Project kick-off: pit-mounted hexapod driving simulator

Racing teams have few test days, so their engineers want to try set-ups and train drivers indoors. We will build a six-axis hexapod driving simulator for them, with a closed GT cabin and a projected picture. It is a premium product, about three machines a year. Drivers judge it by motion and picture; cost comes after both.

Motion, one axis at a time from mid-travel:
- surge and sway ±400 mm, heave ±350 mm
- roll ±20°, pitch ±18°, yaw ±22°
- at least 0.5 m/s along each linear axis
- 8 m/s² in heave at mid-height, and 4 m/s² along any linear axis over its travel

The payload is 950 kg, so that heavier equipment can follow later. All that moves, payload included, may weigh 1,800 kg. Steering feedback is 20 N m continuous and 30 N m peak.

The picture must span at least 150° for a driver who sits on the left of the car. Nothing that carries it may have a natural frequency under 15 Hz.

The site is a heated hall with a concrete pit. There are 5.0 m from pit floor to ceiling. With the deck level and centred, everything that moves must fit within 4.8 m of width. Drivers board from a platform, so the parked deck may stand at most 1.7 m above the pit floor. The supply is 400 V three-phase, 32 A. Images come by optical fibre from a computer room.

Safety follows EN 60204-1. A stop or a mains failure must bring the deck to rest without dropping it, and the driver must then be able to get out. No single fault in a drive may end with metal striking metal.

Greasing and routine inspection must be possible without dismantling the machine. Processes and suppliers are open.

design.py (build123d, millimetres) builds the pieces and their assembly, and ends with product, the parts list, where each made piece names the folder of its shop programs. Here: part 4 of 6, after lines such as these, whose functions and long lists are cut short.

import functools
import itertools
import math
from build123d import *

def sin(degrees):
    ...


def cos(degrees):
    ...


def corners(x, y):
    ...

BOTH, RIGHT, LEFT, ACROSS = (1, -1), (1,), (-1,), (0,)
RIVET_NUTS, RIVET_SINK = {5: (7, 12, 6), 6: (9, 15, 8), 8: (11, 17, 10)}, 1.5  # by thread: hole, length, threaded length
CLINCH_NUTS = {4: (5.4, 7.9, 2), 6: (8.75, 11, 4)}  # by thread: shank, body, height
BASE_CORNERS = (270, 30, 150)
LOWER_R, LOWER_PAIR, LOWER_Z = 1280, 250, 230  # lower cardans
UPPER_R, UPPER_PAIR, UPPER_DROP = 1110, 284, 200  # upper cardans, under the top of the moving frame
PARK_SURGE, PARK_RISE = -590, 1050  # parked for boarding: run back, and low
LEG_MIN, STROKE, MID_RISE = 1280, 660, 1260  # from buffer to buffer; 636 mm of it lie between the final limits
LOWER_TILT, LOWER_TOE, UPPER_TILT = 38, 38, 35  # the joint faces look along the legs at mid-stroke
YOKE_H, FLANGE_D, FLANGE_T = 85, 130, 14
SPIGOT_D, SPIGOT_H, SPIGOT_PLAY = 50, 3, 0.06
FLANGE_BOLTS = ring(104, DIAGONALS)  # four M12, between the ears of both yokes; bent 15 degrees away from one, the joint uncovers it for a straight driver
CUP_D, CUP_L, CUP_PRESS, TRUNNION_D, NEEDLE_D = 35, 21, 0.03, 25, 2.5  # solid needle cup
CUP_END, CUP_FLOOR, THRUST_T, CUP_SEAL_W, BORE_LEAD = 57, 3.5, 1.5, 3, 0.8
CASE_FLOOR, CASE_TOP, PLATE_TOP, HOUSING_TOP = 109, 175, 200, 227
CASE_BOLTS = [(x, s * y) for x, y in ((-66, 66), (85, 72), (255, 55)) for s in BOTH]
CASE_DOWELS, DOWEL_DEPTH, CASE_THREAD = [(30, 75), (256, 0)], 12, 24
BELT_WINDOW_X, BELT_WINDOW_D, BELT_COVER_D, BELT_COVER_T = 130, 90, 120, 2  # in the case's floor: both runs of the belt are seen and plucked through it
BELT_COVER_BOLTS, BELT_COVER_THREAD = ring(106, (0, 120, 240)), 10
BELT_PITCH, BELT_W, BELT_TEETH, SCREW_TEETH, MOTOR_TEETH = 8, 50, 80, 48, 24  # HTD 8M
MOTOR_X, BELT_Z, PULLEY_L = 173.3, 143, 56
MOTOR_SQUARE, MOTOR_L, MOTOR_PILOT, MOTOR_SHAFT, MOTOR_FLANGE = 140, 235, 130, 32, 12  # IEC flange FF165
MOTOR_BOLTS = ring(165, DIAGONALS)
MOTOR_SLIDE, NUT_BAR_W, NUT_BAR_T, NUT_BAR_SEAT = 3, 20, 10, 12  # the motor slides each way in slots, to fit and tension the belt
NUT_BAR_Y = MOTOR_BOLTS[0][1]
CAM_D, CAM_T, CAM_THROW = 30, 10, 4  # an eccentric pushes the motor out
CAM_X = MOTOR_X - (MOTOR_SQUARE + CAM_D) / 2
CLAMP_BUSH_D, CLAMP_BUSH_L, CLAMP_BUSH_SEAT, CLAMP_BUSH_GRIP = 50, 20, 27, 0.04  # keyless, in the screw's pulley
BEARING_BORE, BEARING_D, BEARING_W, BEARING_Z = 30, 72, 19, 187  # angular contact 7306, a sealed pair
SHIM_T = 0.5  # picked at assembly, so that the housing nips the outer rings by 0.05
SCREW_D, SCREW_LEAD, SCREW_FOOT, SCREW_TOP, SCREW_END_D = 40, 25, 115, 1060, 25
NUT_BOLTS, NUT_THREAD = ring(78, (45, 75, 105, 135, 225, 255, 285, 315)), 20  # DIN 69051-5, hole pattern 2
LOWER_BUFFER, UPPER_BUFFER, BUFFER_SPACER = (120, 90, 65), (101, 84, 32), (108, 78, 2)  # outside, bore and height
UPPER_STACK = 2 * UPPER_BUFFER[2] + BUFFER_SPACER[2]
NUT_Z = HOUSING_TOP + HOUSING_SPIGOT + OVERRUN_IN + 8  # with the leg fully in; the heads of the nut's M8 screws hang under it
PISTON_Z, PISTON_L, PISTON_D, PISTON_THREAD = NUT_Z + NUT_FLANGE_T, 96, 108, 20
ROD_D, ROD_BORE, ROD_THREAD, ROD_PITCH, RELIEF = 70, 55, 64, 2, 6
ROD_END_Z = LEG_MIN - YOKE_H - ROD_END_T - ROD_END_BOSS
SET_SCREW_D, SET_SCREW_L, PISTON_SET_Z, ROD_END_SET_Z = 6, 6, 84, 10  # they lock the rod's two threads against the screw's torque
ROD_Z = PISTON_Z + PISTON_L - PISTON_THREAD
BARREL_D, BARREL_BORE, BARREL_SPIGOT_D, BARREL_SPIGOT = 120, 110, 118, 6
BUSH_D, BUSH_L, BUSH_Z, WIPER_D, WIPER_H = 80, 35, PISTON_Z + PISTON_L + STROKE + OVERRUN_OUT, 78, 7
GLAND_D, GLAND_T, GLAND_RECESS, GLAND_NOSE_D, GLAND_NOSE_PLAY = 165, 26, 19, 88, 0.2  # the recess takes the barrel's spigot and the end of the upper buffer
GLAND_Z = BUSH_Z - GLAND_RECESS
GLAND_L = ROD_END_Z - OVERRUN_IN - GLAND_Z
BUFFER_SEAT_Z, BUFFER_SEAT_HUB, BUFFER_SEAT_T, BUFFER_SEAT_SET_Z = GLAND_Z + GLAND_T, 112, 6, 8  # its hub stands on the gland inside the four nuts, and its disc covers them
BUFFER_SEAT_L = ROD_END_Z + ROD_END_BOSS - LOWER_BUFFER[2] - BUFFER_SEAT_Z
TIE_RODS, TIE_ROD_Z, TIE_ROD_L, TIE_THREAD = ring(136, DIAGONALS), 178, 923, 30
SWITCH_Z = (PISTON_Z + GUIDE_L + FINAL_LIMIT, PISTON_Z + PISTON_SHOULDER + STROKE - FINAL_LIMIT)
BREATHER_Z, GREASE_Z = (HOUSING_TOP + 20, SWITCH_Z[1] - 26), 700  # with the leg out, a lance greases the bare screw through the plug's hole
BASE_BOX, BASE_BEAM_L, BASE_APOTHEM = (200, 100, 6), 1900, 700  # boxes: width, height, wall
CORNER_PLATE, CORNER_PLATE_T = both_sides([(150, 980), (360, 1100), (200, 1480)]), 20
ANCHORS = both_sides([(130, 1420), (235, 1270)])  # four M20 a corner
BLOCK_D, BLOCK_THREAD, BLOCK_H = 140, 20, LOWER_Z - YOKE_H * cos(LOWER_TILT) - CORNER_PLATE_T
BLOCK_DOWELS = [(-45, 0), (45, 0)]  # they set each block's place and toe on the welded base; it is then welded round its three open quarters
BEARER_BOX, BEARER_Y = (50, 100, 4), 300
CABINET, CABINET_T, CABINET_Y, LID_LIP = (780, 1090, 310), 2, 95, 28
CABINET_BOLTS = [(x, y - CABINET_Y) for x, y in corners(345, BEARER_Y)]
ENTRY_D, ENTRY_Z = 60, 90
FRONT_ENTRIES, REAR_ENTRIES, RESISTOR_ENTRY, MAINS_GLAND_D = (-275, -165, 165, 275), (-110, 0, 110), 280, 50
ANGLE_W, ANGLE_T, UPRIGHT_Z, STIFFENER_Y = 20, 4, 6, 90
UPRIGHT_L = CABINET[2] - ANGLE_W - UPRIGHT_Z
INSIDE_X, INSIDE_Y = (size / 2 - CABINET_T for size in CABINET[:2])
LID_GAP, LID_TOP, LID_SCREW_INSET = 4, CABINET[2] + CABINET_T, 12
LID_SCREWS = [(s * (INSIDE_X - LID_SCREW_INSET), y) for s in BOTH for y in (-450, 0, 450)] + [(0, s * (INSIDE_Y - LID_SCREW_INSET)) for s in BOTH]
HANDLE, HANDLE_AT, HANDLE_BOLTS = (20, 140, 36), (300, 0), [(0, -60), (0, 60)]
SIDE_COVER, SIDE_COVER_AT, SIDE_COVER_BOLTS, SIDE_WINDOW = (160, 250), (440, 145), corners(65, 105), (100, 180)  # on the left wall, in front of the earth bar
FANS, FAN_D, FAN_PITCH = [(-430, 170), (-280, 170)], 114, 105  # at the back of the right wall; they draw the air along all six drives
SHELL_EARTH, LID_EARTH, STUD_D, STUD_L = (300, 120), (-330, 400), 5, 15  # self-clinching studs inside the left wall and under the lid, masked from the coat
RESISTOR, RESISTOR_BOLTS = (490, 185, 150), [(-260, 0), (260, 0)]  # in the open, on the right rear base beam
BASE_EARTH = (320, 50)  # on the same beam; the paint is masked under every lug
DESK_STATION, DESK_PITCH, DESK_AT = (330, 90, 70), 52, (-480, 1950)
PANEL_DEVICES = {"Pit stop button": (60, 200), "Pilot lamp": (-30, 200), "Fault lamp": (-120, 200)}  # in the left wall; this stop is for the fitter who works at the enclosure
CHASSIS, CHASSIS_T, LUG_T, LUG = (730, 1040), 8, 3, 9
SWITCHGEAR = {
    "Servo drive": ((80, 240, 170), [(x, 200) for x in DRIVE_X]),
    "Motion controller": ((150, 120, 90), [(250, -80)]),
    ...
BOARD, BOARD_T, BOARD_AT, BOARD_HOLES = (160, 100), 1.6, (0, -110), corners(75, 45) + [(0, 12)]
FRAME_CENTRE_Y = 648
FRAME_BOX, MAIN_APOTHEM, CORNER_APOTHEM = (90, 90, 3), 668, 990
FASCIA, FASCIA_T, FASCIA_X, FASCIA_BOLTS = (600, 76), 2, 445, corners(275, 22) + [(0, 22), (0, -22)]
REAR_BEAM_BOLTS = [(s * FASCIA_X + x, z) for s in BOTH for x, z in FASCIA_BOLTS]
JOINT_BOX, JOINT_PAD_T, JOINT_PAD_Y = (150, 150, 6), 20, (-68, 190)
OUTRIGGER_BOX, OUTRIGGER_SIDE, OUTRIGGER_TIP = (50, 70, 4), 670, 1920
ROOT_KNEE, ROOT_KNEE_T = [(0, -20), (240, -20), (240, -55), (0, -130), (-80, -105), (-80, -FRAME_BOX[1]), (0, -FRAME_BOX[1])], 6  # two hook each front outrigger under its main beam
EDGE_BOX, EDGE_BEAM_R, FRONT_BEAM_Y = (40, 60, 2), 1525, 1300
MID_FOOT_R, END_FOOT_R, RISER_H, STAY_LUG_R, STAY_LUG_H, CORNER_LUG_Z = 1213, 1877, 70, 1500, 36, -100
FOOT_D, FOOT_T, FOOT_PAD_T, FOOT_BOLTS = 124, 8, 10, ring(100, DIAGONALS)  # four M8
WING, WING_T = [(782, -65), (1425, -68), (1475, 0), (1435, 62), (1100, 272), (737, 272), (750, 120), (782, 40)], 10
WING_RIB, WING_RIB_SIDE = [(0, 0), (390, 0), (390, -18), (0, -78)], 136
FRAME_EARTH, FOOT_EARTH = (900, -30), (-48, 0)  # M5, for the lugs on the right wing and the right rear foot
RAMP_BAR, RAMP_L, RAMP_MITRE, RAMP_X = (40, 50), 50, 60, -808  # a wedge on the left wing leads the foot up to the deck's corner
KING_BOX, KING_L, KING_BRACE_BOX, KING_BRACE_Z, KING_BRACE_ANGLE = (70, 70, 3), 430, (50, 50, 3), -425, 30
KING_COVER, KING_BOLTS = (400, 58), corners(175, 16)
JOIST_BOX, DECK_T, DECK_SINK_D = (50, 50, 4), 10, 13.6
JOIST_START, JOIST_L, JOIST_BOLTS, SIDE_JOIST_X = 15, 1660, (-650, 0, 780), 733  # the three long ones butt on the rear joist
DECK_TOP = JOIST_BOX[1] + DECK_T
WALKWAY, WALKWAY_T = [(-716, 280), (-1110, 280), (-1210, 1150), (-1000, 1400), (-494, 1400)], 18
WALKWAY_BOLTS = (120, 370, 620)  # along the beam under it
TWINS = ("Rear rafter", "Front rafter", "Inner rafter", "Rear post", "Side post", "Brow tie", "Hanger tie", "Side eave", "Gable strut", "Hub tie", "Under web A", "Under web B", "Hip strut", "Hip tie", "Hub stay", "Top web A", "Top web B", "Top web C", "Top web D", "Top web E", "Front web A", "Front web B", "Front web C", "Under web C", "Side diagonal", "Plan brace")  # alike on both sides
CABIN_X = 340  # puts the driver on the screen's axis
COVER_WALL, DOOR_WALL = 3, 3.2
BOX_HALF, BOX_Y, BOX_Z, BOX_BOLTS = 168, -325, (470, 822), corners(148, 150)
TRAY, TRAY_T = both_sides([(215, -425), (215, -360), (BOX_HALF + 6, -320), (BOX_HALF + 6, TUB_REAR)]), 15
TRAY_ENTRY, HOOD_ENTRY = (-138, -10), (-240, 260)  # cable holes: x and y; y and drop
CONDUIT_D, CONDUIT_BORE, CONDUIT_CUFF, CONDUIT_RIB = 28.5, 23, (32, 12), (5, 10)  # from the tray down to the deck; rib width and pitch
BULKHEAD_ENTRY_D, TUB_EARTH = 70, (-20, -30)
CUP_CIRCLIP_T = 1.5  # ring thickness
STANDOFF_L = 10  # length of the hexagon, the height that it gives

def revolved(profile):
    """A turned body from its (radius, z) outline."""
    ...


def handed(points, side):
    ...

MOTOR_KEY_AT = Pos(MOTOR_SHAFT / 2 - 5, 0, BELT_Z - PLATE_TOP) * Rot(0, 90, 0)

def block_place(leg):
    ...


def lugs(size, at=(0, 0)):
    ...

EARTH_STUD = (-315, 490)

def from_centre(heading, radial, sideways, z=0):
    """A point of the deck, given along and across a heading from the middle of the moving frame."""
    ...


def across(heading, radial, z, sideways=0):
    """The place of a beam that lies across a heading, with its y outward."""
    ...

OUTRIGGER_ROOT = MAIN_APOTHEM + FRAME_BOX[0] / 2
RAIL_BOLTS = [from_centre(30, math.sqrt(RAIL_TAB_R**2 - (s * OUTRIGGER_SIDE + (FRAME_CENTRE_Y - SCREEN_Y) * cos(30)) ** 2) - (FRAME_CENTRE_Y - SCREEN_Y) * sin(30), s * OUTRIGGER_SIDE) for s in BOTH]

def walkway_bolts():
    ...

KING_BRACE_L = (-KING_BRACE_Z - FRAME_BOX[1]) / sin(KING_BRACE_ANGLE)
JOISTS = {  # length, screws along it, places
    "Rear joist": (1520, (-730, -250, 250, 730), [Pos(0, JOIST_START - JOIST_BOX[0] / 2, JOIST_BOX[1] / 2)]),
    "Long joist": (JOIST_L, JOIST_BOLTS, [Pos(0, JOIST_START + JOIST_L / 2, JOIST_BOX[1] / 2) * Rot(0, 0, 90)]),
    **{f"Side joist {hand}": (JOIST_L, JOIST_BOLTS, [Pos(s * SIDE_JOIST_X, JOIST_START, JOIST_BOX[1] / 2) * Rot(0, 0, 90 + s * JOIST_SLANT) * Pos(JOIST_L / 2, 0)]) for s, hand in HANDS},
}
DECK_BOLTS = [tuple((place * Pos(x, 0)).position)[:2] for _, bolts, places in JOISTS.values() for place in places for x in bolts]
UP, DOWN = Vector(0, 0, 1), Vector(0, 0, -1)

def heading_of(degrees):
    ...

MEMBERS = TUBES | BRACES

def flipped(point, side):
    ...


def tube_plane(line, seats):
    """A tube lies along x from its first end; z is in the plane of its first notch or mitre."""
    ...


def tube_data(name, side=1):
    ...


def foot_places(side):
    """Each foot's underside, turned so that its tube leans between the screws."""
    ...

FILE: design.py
def rivet_nut(d):
    """The collar that it forms behind the wall is left out"""
    hole, length, threaded = RIVET_NUTS[d]
    r, neck = hole / 2, d / 2 + 0.3
    return revolved([(neck, -0.1), (r + RIVET_SINK - 0.1, -0.1), (r, -RIVET_SINK), (r, 0.4 - length), (r - 0.4, -length), (d / 2, -length), (d / 2, threaded - length), (neck, threaded - length)])


def make_rivet_nut_m5():
    return rivet_nut(5)


def make_rivet_nut_m6():
    return rivet_nut(6)


def make_rivet_nut_m8():
    return rivet_nut(8)


def clinch_nut(d):
    shank, body, height = CLINCH_NUTS[d]
    return revolved([(d / 2, -0.9), (shank / 2, -0.9), (shank / 2, 0), (body / 2, 0), (body / 2, height), (d / 2, height)])


def make_clinch_nut_m4():
    return clinch_nut(4)


def make_clinch_nut_m6():
    return clinch_nut(6)


# ======== Assembly: where each copy goes, in the order in which it is fitted
PLACES, BODIES, JOINS, ORDER = {}, {"base": []}, [], []
JOINTS, LOOPS, STOPS, COUPLES, DRIVES, CABLES = [], [], [], [], [], []
DECK_PLACE = Pos(0, PARK_SURGE - FRAME_CENTRE_Y, LOWER_Z + PARK_RISE + UPPER_DROP)
CABIN_PLACE = DECK_PLACE * Pos(CABIN_X, 0, 0)
CABINET_PLACE = Pos(0, CABINET_Y, CORNER_PLATE_T + BASE_BOX[1])
RESISTOR_PLACE = Rot(0, 0, BASE_CORNERS[0] - 30) * Pos(0, BASE_APOTHEM, CORNER_PLATE_T + BASE_BOX[1])
ROOM_SIDE = Rot(0, 0, 120)  # its y points over the left rear base beam, toward the control room
OVER = Rot(180, 0, 0)


class Bench:
    """Fits copies to one body. Places and ways are given in the bench's own frame."""

    def __init__(self, body, frame=Location(), steps=ORDER):
        self.body, self.frame, self.steps = body, frame, steps

    def at(self, place=Location(), body=None):
        return Bench(body or self.body, self.frame * place, self.steps)

    def point(self, *point):
        return (self.frame * Pos(*point)).position

    def way(self, way):
        return self.point(Vector(way)) - self.frame.position

    def copy(self, piece, place=Location(), **joins):
        PLACES.setdefault(piece, []).append(self.frame * place)
        name = f"{piece}-{len(PLACES[piece])}"
        BODIES.setdefault(self.body, []).append(name)
        JOINS.extend([name, other, kind] for kind, others in joins.items() for other in ([others] if isinstance(others, str) else others))
        return name

    def step(self, names, way=UP, travel=60, **how):
        """way is a direction, or a list of moves from the piece's place outward."""
        if isinstance(way, list):
            how = {"path": [self.way(move) for move in way]}
        self.steps.append({"put": names, **(how or {"from": self.way(way), "travel": travel})})

    def put(self, piece, place=Location(), way=UP, travel=60, **joins):
        name = self.copy(piece, place, **joins)
        self.step([name], way, travel)
        return name

    def screws(self, d, length, points, z, way=UP):
        """Cap screws, driven down from the height z."""
        self.step([self.copy(f"Screw M{d}x{length}", Pos(x, y, z)) for x, y in points], way, length + 2)

    def aside(self, name):
        """A bench for a group that is built on its own first."""
        self.steps.append({"group": name, "steps": []})
        return Bench(self.body, self.frame, self.steps[-1]["steps"])

    def via(self, *points):
        """Points of a cable's way: (x, y, z), or ((x, y, z), direction)."""
        return [[self.body, self.point(p[0]), self.way(p[1])] if len(tuple(p)) == 2 else [self.body, self.point(p), None] for p in points]


def cable(d, finish, way):
    for k, point in enumerate(way):
        if point[2] is None:
            before, after = way[max(k - 1, 0)][1], way[min(k + 1, len(way) - 1)][1]
            point[2] = sum((v.normalized() for v in (point[1] - before, after - point[1]) if v.length), Vector())
        point[2] = point[2].normalized()
    CABLES.append({"d": d, "finish": finish, "through": way})


class Leg:
    """One leg's frames as parked. hand is 1 for the leg that leaves its base corner anticlockwise."""

    def __init__(self, number, corner, hand):
        self.name, self.corner, self.hand = f"leg {number}", corner, hand
        self.lower = Vector(LOWER_R, hand * LOWER_PAIR / 2, LOWER_Z).rotate(Axis.Z, corner)
        above = corner + hand * 60
        self.upper = (DECK_PLACE * Pos(from_centre(above, UPPER_R, -hand * UPPER_PAIR / 2, -UPPER_DROP))).position
        self.length, along = (self.upper - self.lower).length, (self.upper - self.lower).normalized()
        self.toe = corner + hand * (90 + LOWER_TOE)
        outboard, radial = heading_of(self.toe - hand * 90), heading_of(above)
        # a yoke's plane stands at the joint's centre: x along its bores, z away from its flange
        self.base_yoke = Plane(self.lower, outboard, heading_of(self.toe) * sin(LOWER_TILT) + UP * cos(LOWER_TILT))
        self.foot_yoke = Plane(self.lower, along.cross(outboard), -along)
        self.rod_yoke = Plane(self.upper, along.cross(radial), along)
        self.deck_yoke = Plane(self.upper, radial * hand, heading_of(above - hand * 90) * sin(UPPER_TILT) + DOWN * cos(UPPER_TILT))
        self.barrel = Plane(self.lower, outboard - along * outboard.dot(along), along)


LEGS = [Leg(2 * k + n + 1, corner, hand) for k, corner in enumerate(BASE_CORNERS) for n, hand in enumerate((-1, 1))]


def fit_set_screw(bench, shaft, z):
    bench.put("Set screw", Plane((-shaft / 2 - SET_SCREW_L, 0, z), z_dir=(-1, 0, 0)).location, (-1, 0, 0), 55)


def fit_rivet_nuts(bench, d, points, hosts):
    """The wall's outer face is z = 0."""
    bench.step([bench.copy(f"Rivet nut M{d}", Pos(x, y), crimp=host) for (x, y), host in zip(points, hosts)], UP, 20)


CARDAN_PIECES = ("Yoke", "Cross", "Cross pin", "Trunnion", "Needle cup", "Thrust disc", "Needle set", "Cup seal", "Cup circlip")


def fit_cups(bench, yoke):
    for s in BOTH:
        ear = bench.at(Plane((s * CUP_END, 0, 0), z_dir=(-s, 0, 0)).location)
        ear.step([ear.copy("Needle cup", press=yoke), *[ear.copy(piece) for piece in ("Thrust disc", "Needle set", "Cup seal")]], DOWN, 28)
        ear.put("Cup circlip", Pos(0, 0, -CUP_CIRCLIP_T - 0.05), DOWN, 8, snap=yoke)


def fit_cardan(name, seat, other):
    """Presses a joint together on the bench, and bolts it on by one flange. seat and other stand in the planes of its two yokes."""
    press = seat.aside(f"{name} cardan")
    free, plane = Bench(other.body, other.frame, press.steps), Plane(seat.frame)
    spider = Bench(f"{name} cross", Plane(plane.origin, plane.x_dir, plane.x_dir.cross(other.way((1, 0, 0)))).location, press.steps)
    yoke = press.put("Yoke", Pos(0, 0, -YOKE_H))
    cross = spider.copy("Cross")
    press.step([cross], UP, 80)
    spider.put("Cross pin", Rot(0, 90, 0), (1, 0, 0), 125, press=cross)
    fit_cups(press, yoke)
    yoke = free.put("Yoke", Pos(0, 0, -YOKE_H), DOWN, 100)
    for s in BOTH:
        free.at(body=spider.body).put("Trunnion", Rot(0, s * 90, 0), (s, 0, 0), 52, press=cross)
    fit_cups(free, yoke)
    seat.step([f"@{name} cardan"], UP, 30)
    bolt_flange(seat)


def bolt_flange(bench):
    """The bench stands in a yoke's plane. Each screw comes from outboard and goes in between the ears; those into a leg are the longer ones."""
    length, outboard = 35 if bench.body.startswith("leg") else 30, math.copysign(100, bench.way((1, 0, 0)).dot(bench.frame.position))
    for x, y in FLANGE_BOLTS:
        bench.screws(12, length, [(x, y)], FLANGE_T - YOKE_H, [UP * (length + 1), (x, y, 0), (outboard, 0.7 * y, 100 if bench.body == "deck" else 0)])


BASE_LUG = RESISTOR_PLACE * Pos(*BASE_EARTH)
FRAME_LUG = Pos(*FRAME_EARTH, WING_T) * Rot(0, 0, 180)
TRUSS_LUG = foot_places(1)["rear foot"] * Pos(*FOOT_EARTH, FOOT_T) * Rot(0, 0, 180)


def fit_earth_lug(bench, way=UP):
    bench.put("Earth lug", way=way, travel=20)
    bench.screws(5, 10, [(0, 0)], LUG_T, way)


def build_base():
    base = Bench("base")
    plates = {corner: base.put("Corner plate", Rot(0, 0, corner - 90)) for corner in BASE_CORNERS}
    z = CORNER_PLATE_T + BASE_BOX[1] / 2
    beams = [base.put("Resistor beam" if corner == BASE_CORNERS[0] else "Base beam", Rot(0, 0, corner - 30) * Pos(0, BASE_APOTHEM, z), weld=[plates[corner], plates[(corner + 120) % 360]]) for corner in BASE_CORNERS]
    for piece, y in (("Front bearer", BEARER_Y), ("Rear bearer", -BEARER_Y)):
        bar = base.put(piece, Pos(0, y, z), UP, 120, weld=[beams[0], beams[2]])
        fit_rivet_nuts(base.at(Pos(0, y, z + BEARER_BOX[1] / 2)), 8, [(x, 0) for x, _ in CABINET_BOLTS[:2]], [bar, bar])
    for leg in LEGS:
        base.step([base.copy("Dowel", block_place(leg) * Pos(x, y, -BLOCK_H - DOWEL_DEPTH), press=plates[leg.corner]) for x, y in BLOCK_DOWELS], UP, 20)
        base.put("Corner block", block_place(leg), weld=plates[leg.corner])
    base.step([base.copy("Anchor", Rot(0, 0, corner - 90) * Pos(x, y, CORNER_PLATE_T)) for corner in BASE_CORNERS for x, y in ANCHORS], UP, 30)
    base.put("Braking resistor", RESISTOR_PLACE)
    base.at(RESISTOR_PLACE).screws(6, 12, RESISTOR_BOLTS, LUG_T)
    fit_earth_lug(base.at(BASE_LUG))


SHELL_STUD = Plane((CABINET_T - CABINET[0] / 2, *SHELL_EARTH), (0, 0, -1), (1, 0, 0)).location
LID_STUD = Pos(*LID_EARTH, LID_TOP - CABINET_T) * OVER


def fit_earth_stud(bench, sheet):
    bench.put("Earth stud", Pos(0, 0, -CABINET_T), DOWN, 20, press=sheet)
    bench.put("Earth lug", travel=20)
    bench.put("Nut M5", Pos(0, 0, LUG_T), travel=20)


def build_enclosure():
    box = Bench("base", CABINET_PLACE)
    half_x, half_y = CABINET[0] / 2, CABINET[1] / 2
    shell = box.put("Enclosure")
    heels = [*zip(corners(INSIDE_X, INSIDE_Y), (90, 180, 270, 0)), ((-INSIDE_X, STIFFENER_Y), 270)]
    box.step([box.copy("Upright angle", Pos(x, y, UPRIGHT_Z + UPRIGHT_L / 2) * Rot(0, 0, turn) * UPRIGHT, weld=shell) for (x, y), turn in heels], UP, CABINET[2])
    rims = [box.put("Side rim", Rot(0, 0, turn) * Pos(0, INSIDE_X, CABINET[2]) * OVER, weld=shell) for turn in (90, 270)]
    for turn in (0, 180):
        box.put("End rim", Rot(0, 0, turn) * Pos(0, INSIDE_Y, CABINET[2]) * OVER, weld=[shell, *rims])
    hatch = box.at(Plane((-half_x, *SIDE_COVER_AT), (0, -1, 0), (-1, 0, 0)).location)
    hatch.step([hatch.copy("Clinch nut M4", Pos(x, y, -CABINET_T) * OVER, press=shell) for x, y in SIDE_COVER_BOLTS], [DOWN * 40, (0, CABINET[2], 0)])
    box.put("Chassis plate", Pos(0, 0, CABINET_T), UP, 330)
    chassis = box.at(Pos(0, 0, CABINET_T + CHASSIS_T))
    chassis.screws(8, 30, CABINET_BOLTS, 0)
    chassis.step([chassis.copy(piece, Pos(*at)) for piece, (_, places) in SWITCHGEAR.items() for at in places] + [chassis.copy("Earth lug", Pos(*EARTH_STUD))], UP, 330)
    chassis.screws(5, 10, [lug for size, places in SWITCHGEAR.values() for at in places for lug in lugs(size, at)] + [EARTH_STUD], LUG_T)
    board = chassis.at(Pos(*BOARD_AT))
    board.step([board.copy("Standoff", Pos(x, y)) for x, y in BOARD_HOLES], UP, 20)
    board.put("Limit board", Pos(0, 0, STANDOFF_L), UP, 320)
    board.screws(3, 6, BOARD_HOLES, STANDOFF_L + BOARD_T)
    for s, entries in ((1, FRONT_ENTRIES), (-1, REAR_ENTRIES)):
        box.step([box.copy("Leg grip" if x else "Loom grip", rear_wall(s * (half_y - CABINET_T / 2)) * Pos(x, ENTRY_Z), snap=shell) for x in entries], (0, s, 0), 15)
    box.put("Resistor grip", rear_wall(CABINET_T / 2 - half_y) * Pos(RESISTOR_ENTRY, ENTRY_Z), (0, -1, 0), 15, snap=shell)
    inlet = box.at(Plane((0, half_y, ENTRY_Z), (-1, 0, 0), (0, 1, 0)).location)
    inlet.put("Mains gland", travel=15)
    inlet.put("Gland nut", Pos(0, 0, -CABINET_T) * OVER, [DOWN * 40, (0, CABINET[2], 0)])
    for piece, (y, z) in PANEL_DEVICES.items():
        wall = box.at(Plane((-half_x, y, z), z_dir=(-1, 0, 0)).location)
        wall.put(piece, Location(), UP, 55)
        wall.put("Device nut", Pos(0, 0, -CABINET_T) * OVER, DOWN, 50)
    for at in FANS:
        wall = box.at(Plane((half_x, *at), (0, 1, 0), (1, 0, 0)).location)
        wall.put("Fan", Pos(0, 0, -CABINET_T) * OVER, [DOWN * 30, (0, 220, 0)])
        wall.screws(4, 10, corners(FAN_PITCH / 2, FAN_PITCH / 2), 0)
    fit_earth_stud(box.at(SHELL_STUD), shell)
    hatch.put("Side cover")
    hatch.step([hatch.copy("Cover screw", Pos(x, y, CABINET_T)) for x, y in SIDE_COVER_BOLTS], UP, 12)
    top = box.aside("lid")
    fit_earth_stud(top.at(LID_STUD), top.put("Enclosure lid", Pos(0, 0, LID_TOP) * OVER))
    top.put("Lid handle", Pos(*HANDLE_AT, LID_TOP))
    top.at(Pos(*HANDLE_AT, LID_TOP) * OVER).screws(5, 10, HANDLE_BOLTS, CABINET_T)
    box.step(["@lid"])
    box.step([box.copy("Cover screw", Pos(x, y, LID_TOP)) for x, y in LID_SCREWS], UP, 12)
    Bench("base", ROOM_SIDE).put("Desk station", Pos(*DESK_AT))


def build_leg(leg):
    name, out = leg.name, leg.length - LEG_MIN
    barrel = Bench(f"{name} barrel", leg.barrel.location).aside(name)
    screw, rotor = barrel.at(body=f"{name} screw"), barrel.at(Pos(MOTOR_X, 0, PLATE_TOP), f"{name} rotor")
    rod = Bench(f"{name} rod", leg.rod_yoke.offset(-LEG_MIN).location, barrel.steps)

    # nut and piston on the screw
    spindle = screw.put("Ball screw")
    nut = rod.put("Ball nut", Pos(0, 0, NUT_Z), UP, 825 - out)
    screw.put("Steady ring", Pos(0, 0, SCREW_TOP), UP, 30)
    screw.put("Screw circlip", Pos(0, 0, SCREW_TOP + 20.05), UP, 10, snap=spindle)
    rod.put("Guide ring", Pos(0, 0, PISTON_Z), UP, 815 - out)
    piston = rod.put("Piston", Pos(0, 0, PISTON_Z), UP, 815 - out)
    rod.at(Pos(0, 0, NUT_Z) * OVER).screws(8, 25, NUT_BOLTS, 0)

    # the thrust bearings at its foot
    foot = barrel.aside(f"{name} housing")
    housing = foot.put("Bearing housing", Pos(0, 0, PLATE_TOP))
    foot.put("Shaft seal", Pos(0, 0, BEARING_Z + 2 * BEARING_W + SHIM_T + 0.5), DOWN, 40, press=housing)
    barrel.step([f"@{name} housing"], DOWN, 180)
    barrel.put("Bearing shim", Pos(0, 0, BEARING_Z + 2 * BEARING_W), DOWN, 130)
    for z in (BEARING_Z + BEARING_W, BEARING_Z):
        barrel.step([barrel.copy("Bearing outer ring", Pos(0, 0, z)), screw.copy("Bearing inner ring", Pos(0, 0, z), press=spindle)], DOWN, 130)
    screw.put("Lock nut", Pos(0, 0, BEARING_Z - 7), DOWN, 90)
    rod.put("Rod", Pos(0, 0, ROD_Z), UP, 735 - out)
    fit_set_screw(rod, ROD_THREAD, PISTON_Z + PISTON_SET_Z)

    # barrel and gland, clamped to the foot plate by the tie rods
    barrel.put("Foot plate", Pos(0, 0, CASE_TOP), DOWN, 100)
    barrel.put("Barrel", Pos(0, 0, HOUSING_TOP), UP, 965 + out)
    head = barrel.aside(f"{name} gland")
    gland = head.put("Gland", Pos(0, 0, GLAND_Z))
    head.put("Rod bush", Pos(0, 0, BUSH_Z), DOWN, 80, press=gland)
    head.put("Wiper", Pos(0, 0, GLAND_Z + GLAND_L - WIPER_H), UP, 15, press=gland)
    first_ring = head.put("Upper buffer", Pos(0, 0, BUSH_Z - UPPER_BUFFER[2]), DOWN, 30, glue=gland)
    spacer = head.put("Buffer spacer", Pos(0, 0, BUSH_Z - UPPER_STACK + UPPER_BUFFER[2]), DOWN, 20, glue=first_ring)
    upper_buffer = head.put("Upper buffer", Pos(0, 0, BUSH_Z - UPPER_STACK), DOWN, 20, glue=spacer)
    barrel.step([f"@{name} gland"], UP, 180 + out)
    barrel.step([barrel.copy("Tie rod", Pos(x, y, TIE_ROD_Z)) for x, y in TIE_RODS], UP, TIE_ROD_L)
    barrel.step([barrel.copy("Nut M12", Pos(x, y, GLAND_Z + GLAND_T)) for x, y in TIE_RODS], UP, 25)
    seat = barrel.put("Buffer seat", Pos(0, 0, BUFFER_SEAT_Z), UP, 110 + out)
    fit_set_screw(barrel, GLAND_NOSE_D - GLAND_NOSE_PLAY, BUFFER_SEAT_Z + BUFFER_SEAT_SET_Z)
    lower_buffer = barrel.put("Lower buffer", Pos(0, 0, BUFFER_SEAT_Z + BUFFER_SEAT_L), UP, 90 + out, glue=seat)
    rod_end = rod.put("Rod end", Pos(0, 0, ROD_END_Z), UP, 35)
    fit_set_screw(rod, ROD_THREAD, ROD_END_Z + ROD_END_SET_Z)
    fittings = [("Limit switch", z) for z in SWITCH_Z] + [("Breather", z) for z in BREATHER_Z] + [("Grease plug", GREASE_Z)]
    barrel.step([barrel.copy(piece, Plane((-BARREL_D / 2, 0, z), z_dir=(-1, 0, 0)).location) for piece, z in fittings], (-1, 0, 0), 20)

    # motor and belt; to change either, the deck is propped and the belt case unscrewed. The belt pulls 0.6 kN at the rated load and 1.5 kN at the motor's peak
    motor = barrel.at(Pos(MOTOR_X, 0, PLATE_TOP))
    stator, shaft = motor.copy("Motor stator"), rotor.copy("Motor rotor")
    motor.step([stator, shaft, motor.copy("Encoder cap", Pos(0, 0, MOTOR_L))], UP, 100)
    barrel.step([barrel.copy("Nut bar", Pos(MOTOR_X, s * NUT_BAR_Y, CASE_TOP + NUT_BAR_SEAT - NUT_BAR_T)) for s in BOTH], DOWN, 20)
    motor.screws(10, 35, MOTOR_BOLTS, MOTOR_FLANGE)
    barrel.put("Belt cam", Pos(CAM_X, 0, PLATE_TOP), (0, 1, 0), 110)
    barrel.screws(8, 25, [(CAM_X, CAM_THROW)], PLATE_TOP + CAM_T, [UP * 30, (0, 110, 0)])
    rotor.put("Motor key", MOTOR_KEY_AT, (1, 0, 0), 15)
    # the slack belt is hung between the small pulley's flanges and goes on with it; with the motor slid in, the unflanged large pulley is pushed up into its loop
    loop = barrel.aside(f"{name} belt")
    pinion = loop.at(body=rotor.body).put("Motor pulley", Pos(MOTOR_X, 0, BELT_Z))
    belt = loop.copy("Belt", Pos(0, 0, BELT_Z - BELT_W / 2))
    loop.step([belt], in_place="wound")
    barrel.step([f"@{name} belt"], DOWN, 65)
    fit_set_screw(rotor, MOTOR_SHAFT, BELT_Z - PLATE_TOP)
    wheel = screw.put("Screw pulley", Pos(0, 0, BELT_Z), DOWN, 65)
    screw.put("Clamp bush", Pos(0, 0, SCREW_FOOT + CLAMP_BUSH_SEAT - CLAMP_BUSH_L), DOWN, 35, press=[spindle, wheel])
    pan = barrel.aside(f"{name} belt case")
    case = pan.put("Belt case", Pos(0, 0, YOKE_H))
    pan.step([pan.copy("Dowel", Pos(x, y, CASE_TOP - DOWEL_DEPTH), press=case) for x, y in CASE_DOWELS], UP, 20)
    window = pan.at(Pos(BELT_WINDOW_X, 0, YOKE_H) * OVER)
    window.put("Belt cover")
    window.screws(4, 10, BELT_COVER_BOLTS, BELT_COVER_T)
    barrel.step([f"@{name} belt case"], DOWN, 75)
    barrel.screws(10, 45, CASE_BOLTS, PLATE_TOP)

    # the upper cardan onto the rod, the lower one onto the base, and the leg onto that; all comes off again at the flanges
    fit_cardan(f"{name} upper", Bench(rod.body, leg.rod_yoke.location, barrel.steps), Bench("deck", leg.deck_yoke.location))
    foot_yoke = Bench(barrel.body, leg.foot_yoke.location)
    fit_cardan(f"{name} lower", Bench("base", leg.base_yoke.location), foot_yoke)
    foot_yoke.step([f"@{name}"], DOWN, 100)
    bolt_flange(foot_yoke)

    along = leg.barrel.z_dir
    JOINTS.extend([
        {"name": f"{name} lower pitch", "type": "hinge", "on": "base", "moves": f"{name} lower cross", "at": leg.lower, "axis": leg.base_yoke.x_dir, "range": swing(leg.base_yoke, leg.foot_yoke, 35, 1)},
        {"name": f"{name} lower yaw", "type": "hinge", "on": f"{name} lower cross", "moves": barrel.body, "at": leg.lower, "axis": leg.foot_yoke.x_dir, "range": swing(leg.foot_yoke, leg.base_yoke, 35, -1)},
        {"name": name, "type": "turn-slide", "on": barrel.body, "moves": rod.body, "at": barrel.point(0, 0, BUSH_Z), "axis": along, "range": {"slide": [-out, STROKE - out], "turn": [-40, 40]}},
        {"name": f"{name} upper yaw", "type": "hinge", "on": rod.body, "moves": f"{name} upper cross", "at": leg.upper, "axis": leg.rod_yoke.x_dir, "range": swing(leg.rod_yoke, leg.deck_yoke, 45, 1)},
        {"name": f"{name} screw", "type": "hinge", "on": barrel.body, "moves": screw.body, "at": barrel.point(0, 0, BEARING_Z + BEARING_W), "axis": along},
        {"name": f"{name} motor", "type": "hinge", "on": barrel.body, "moves": rotor.body, "at": rotor.point(0, 0, 0), "axis": along},
    ])
    last = {"at": leg.upper, "axis": leg.deck_yoke.x_dir}
    if leg is LEGS[0]:
        JOINTS.append({"name": f"{name} upper pitch", "type": "hinge", "on": f"{name} upper cross", "moves": "deck", **last, "range": swing(leg.deck_yoke, leg.rod_yoke, 45, -1)})
    else:
        LOOPS.extend({**last, "between": [f"{name} upper cross", "deck"], "at": leg.upper + leg.deck_yoke.x_dir * s * (CUP_END - CUP_L / 2)} for s in BOTH)  # one at each needle bearing
    STOPS.extend([{"joint": f"{name}.slide", "at": -out, "between": [rod_end, lower_buffer]}, {"joint": f"{name}.slide", "at": STROKE - out, "between": [piston, upper_buffer]}])
    # the rod's own turning also feeds the nut, by 3 mm at most, which the controller allows for
    COUPLES.extend([{"follows": f"{name} screw", "drive": f"{name}.slide", "ratio": -360 / SCREW_LEAD, "between": [spindle, nut], "unit": True},
                    {"follows": f"{name} motor", "drive": f"{name} screw", "between": [pinion, wheel], "belt": belt}])
    # 18 and 45 N m through 2 : 1 and a lead of 25 mm, at 90 %; 2600 rpm. The rated load asks 7.5 kN as parked, and up to 9 kN in passing through the far corners.
    # With the 0.0061 kg m2 of rotor, pulleys and screw, the peak gives it 10 m/s2 of heave about the middle, and 5 m/s2 along any axis out to 450 mm.
    DRIVES.append({"joint": f"{name}.slide", "by": [stator, shaft], "rated": 8100, "peak": 20000, "speed": 540, "brake": True})


def swing(yoke, other, limit, sense):
    """A cardan pivot's range from the parked pose: limit to each side of straight. It has no stop of its own: the strokes keep it within this"""
    bent = sense * math.degrees(math.atan(other.x_dir.dot(yoke.z_dir) / other.x_dir.dot(yoke.y_dir)))
    return [-limit - bent, limit - bent]


def tube_piece(name, side):
    return name if len(MEMBERS[name][1]) == 1 or name in TWINS else f"{name} {'right' if side > 0 else 'left'}"


def fit_tube(bench, name, side, welds):
    _, line, seats = tube_data(name, side)
    way = MEMBERS[name][4]
    return bench.put(tube_piece(name, side), tube_plane(line, seats).location, [flipped(move, side) for move in way] if way else (line[1] - line[0]).normalized(), 60, weld=welds)


UPRIGHT = Rot(0, -90, 0)  # stands a beam on end


def build_moving_frame():
    frame = Bench("deck", DECK_PLACE).aside("moving frame")
    z = -FRAME_BOX[1] / 2
    mains, blocks = {}, {}
    mains[270] = frame.put("Rear beam", across(270, MAIN_APOTHEM, z))
    for heading, piece in ((330, "Main beam"), (90, "Walkway beam"), (210, None)):
        ends = [mains[heading - 60]] + ([] if piece else [mains[270]])
        corner = frame.put("Corner beam", across(heading, CORNER_APOTHEM, z), UP, 100, weld=ends)
        if piece:
            mains[(heading + 60) % 360] = frame.put(piece, across(heading + 60, MAIN_APOTHEM, z), UP, 100, weld=corner)
        blocks[heading] = frame.put("Joint block", across(heading, UPPER_R, -JOINT_BOX[0] / 2) * Rot(90, 0, 0), heading_of(heading), weld=corner)
        mains[heading] = corner
    for leg in LEGS:
        Bench("deck", leg.deck_yoke.location, frame.steps).put("Joint pad", Pos(0, 0, -YOKE_H - JOINT_PAD_T), weld=blocks[(leg.corner + leg.hand * 60) % 360])
    rear_y = FRAME_CENTRE_Y - MAIN_APOTHEM
    king = frame.put("King post", Plane((0, rear_y, -FRAME_BOX[1] - KING_L / 2), UP, (0, -1, 0)).location, DOWN, weld=mains[270])
    fronts, open_ends = [], []
    for side, heading, corner in ((1, 30, 330), (-1, 150, 210)):
        slope = Vector(side * cos(KING_BRACE_ANGLE), 0, sin(KING_BRACE_ANGLE))
        frame.put("King brace", Plane(Vector(side * KING_BOX[0] / 2, rear_y, KING_BRACE_Z) + slope * KING_BRACE_L / 2, slope, (0, -side, 0)).location, (0, -1, 0), 90, weld=[king, mains[270]])
        fit_tube(frame, "Keel brace", side, [king, mains[heading]])
        front, rear = (frame.put(piece, Pos(from_centre(heading, (OUTRIGGER_ROOT + OUTRIGGER_TIP) / 2, s * side * OUTRIGGER_SIDE, -OUTRIGGER_BOX[1] / 2)) * Rot(0, 0, heading), heading_of(heading), weld=mains[heading])
                       for piece, s in (("Front outrigger", 1), ("Side outrigger", -1)))
        fronts.append(front)
        for s in BOTH:
            at = from_centre(heading, OUTRIGGER_ROOT, side * OUTRIGGER_SIDE + s * (OUTRIGGER_BOX[0] + ROOT_KNEE_T) / 2 + ROOT_KNEE_T / 2)
            frame.put("Root knee", Pos(at) * Rot(0, 0, heading) * Rot(90, 0, 0), DOWN, 120, weld=[front, mains[heading]])
        fit_rivet_nuts(frame, 8, [(side * p.X, p.Y) for p in RAIL_BOLTS], [front, rear])
        edge = frame.put("Edge beam", across(heading, EDGE_BEAM_R, -OUTRIGGER_BOX[1] / 2), UP, 80, weld=[front, rear])
        fit_tube(frame, "Plan brace", side, [mains[heading], edge])
        outer = UPPER_R + JOINT_BOX[1] / 2
        stubs = [frame.put("Stay lug", Pos(from_centre(heading, STAY_LUG_R, -side * OUTRIGGER_SIDE, -OUTRIGGER_BOX[1] - STAY_LUG_H / 2)) * Rot(0, 0, heading) * UPRIGHT, DOWN, weld=rear),
                 frame.put("Riser", Pos(from_centre(corner, outer + RISER_H / 2, 0, CORNER_LUG_Z)) * Rot(0, 0, corner), heading_of(corner), weld=blocks[corner])]
        fit_tube(frame, "Outrigger stay", side, stubs)
        open_ends += [(arm, heading, from_centre(heading, OUTRIGGER_TIP, s * side * OUTRIGGER_SIDE, -OUTRIGGER_BOX[1] / 2)) for arm, s in ((front, 1), (rear, -1))]
        open_ends.append((stubs[1], corner, from_centre(corner, outer + RISER_H, 0, CORNER_LUG_Z)))
        rib = frame.put("Wing rib", Pos(from_centre(corner, outer, side * WING_RIB_SIDE + WING_T / 2)) * Rot(0, 0, corner) * Rot(90, 0, 0), heading_of(corner), weld=blocks[corner])
        wing_plate = frame.put("Wing right" if side > 0 else "Wing left", weld=[rib, blocks[corner], mains[corner]])
        if side < 0:
            frame.put("Toe ramp", Pos(RAMP_X, JOIST_START - JOIST_BOX[0] / 2, WING_T + RAMP_BAR[0] / 2) * Rot(90, 0, 0), weld=wing_plate)
        feet = foot_places(side)
        frame.put("Foot pad", feet["middle foot"] * Pos(0, 0, -FOOT_PAD_T), weld=rear)
        for foot, arm in (("side foot", rear), ("front foot", front)):
            at = feet[foot].position
            riser = frame.put("Riser", Pos(at.X, at.Y, RISER_H / 2) * Rot(0, 0, heading) * UPRIGHT, weld=arm)
            frame.put("Foot pad", feet[foot] * Pos(0, 0, -FOOT_PAD_T), weld=riser)
    frame.put("Front beam", across(90, FRONT_BEAM_Y, -OUTRIGGER_BOX[1] / 2), UP, 80, weld=fronts)
    hosts = [frame.put("Rear joist", JOISTS["Rear joist"][2][0], weld=mains[270])] * len(JOISTS["Rear joist"][1])
    middle = frame.put("Cross beam", Pos(0, FRAME_CENTRE_Y, z), UP, 100, weld=[mains[30], mains[150]])
    for piece, heading in (("Long joist", 90), ("Side joist right", 30), ("Side joist left", 150)):
        hosts += [frame.put(piece, JOISTS[piece][2][0], weld=[hosts[0], middle, mains[heading]])] * len(JOIST_BOLTS)
    for s in BOTH:
        frame.put("Joist plug", JOISTS["Rear joist"][2][0] * Rot(0, 0, 90 - 90 * s) * Pos(JOISTS["Rear joist"][0] / 2, 0), [(s * 17, 0, 0), UP * 100], press=hosts[0])
    frame.put("King plug", Pos(0, rear_y, -FRAME_BOX[1] - KING_L) * Rot(0, 90, 0), DOWN, press=king)
    king_face = Plane((0, rear_y - KING_BOX[1] / 2, -FRAME_BOX[1] - KING_L / 2), UP, (0, -1, 0)).location
    fit_rivet_nuts(frame.at(king_face), 5, KING_BOLTS, [king] * len(KING_BOLTS))
    fit_rivet_nuts(frame.at(Pos(0, 0, JOIST_BOX[1])), 6, DECK_BOLTS, hosts)
    fit_rivet_nuts(frame, 6, walkway_bolts(), [mains[150]] * len(WALKWAY_BOLTS))
    rear_face = Pos(0, 0, z) * rear_wall(rear_y - FRAME_BOX[0] / 2)
    fit_rivet_nuts(frame.at(rear_face), 5, REAR_BEAM_BOLTS, [mains[270]] * len(REAR_BEAM_BOLTS))
    for arm, heading, at in open_ends:
        frame.put("Tube plug", Pos(at) * Rot(0, 0, heading), heading_of(heading), press=arm)

    deck = Bench("deck", DECK_PLACE)
    # the frame hangs from the crane while each leg, run in a little, is run out into its seat
    run_in = {f"{piece}-{n + 1}": leg.barrel.z_dir * -2 * SPIGOT_H for leg in LEGS for piece in CARDAN_PIECES for n, place in enumerate(PLACES[piece]) if (place.position - leg.upper).length < FLANGE_D}
    run_in |= {copy: leg.barrel.z_dir * -2 * SPIGOT_H for leg in LEGS for copy in BODIES[f"{leg.name} rod"]}
    deck.step(["@moving frame"], aside=run_in, path=[UP * 150])
    for leg in LEGS:
        bolt_flange(Bench("deck", leg.deck_yoke.location))
    deck.put("Deck plate", Pos(0, 0, JOIST_BOX[1]))
    deck.step([deck.copy("Deck screw", Pos(x, y, DECK_TOP - 0.08)) for x, y in DECK_BOLTS], UP, 30)
    back = deck.at(rear_face)
    back.step([back.copy("Fascia", Pos(s * FASCIA_X, 0)) for s in BOTH])
    back.screws(5, 16, REAR_BEAM_BOLTS, FASCIA_T)
    deck.at(king_face).put("King cover")
    deck.at(king_face).screws(5, 16, KING_BOLTS, FASCIA_T)
    deck.put("Walking panel")
    deck.screws(6, 35, walkway_bolts(), WALKWAY_T)


def rear_wall(y):
    """A panel across the cabin with its y up; it is thick toward the rear from y."""
    return Plane.XZ.offset(-y).location


def side_wall(side, inner, thickness):
    """A panel along the cabin with its y up, from inner outward."""
    return Plane.YZ.offset(inner if side > 0 else -inner - thickness).location


def flank(side, x):
    """A formed cover on the cabin's side, with its z outward."""
    return Plane((side * x, 0, 0), (0, side, 0), (side, 0, 0)).location


def fit_cover(bench, piece, flange, side=1, way=UP, travel=60, wall=COVER_WALL):
    bench.put(piece, Location(), way, travel)
    bench.step([bench.copy("Cover screw", Pos(x, y, wall)) for x, y in handed(flange[1], side)], UP, 12)


CONDUIT_PLACE = Pos(*TRAY_ENTRY, BOX_Z[0] - TRAY_T - 3 + CONDUIT_CUFF[1])
TUB_LUG = Pos(*TUB_EARTH, BOX_Z[0]) * Rot(0, 0, 180)
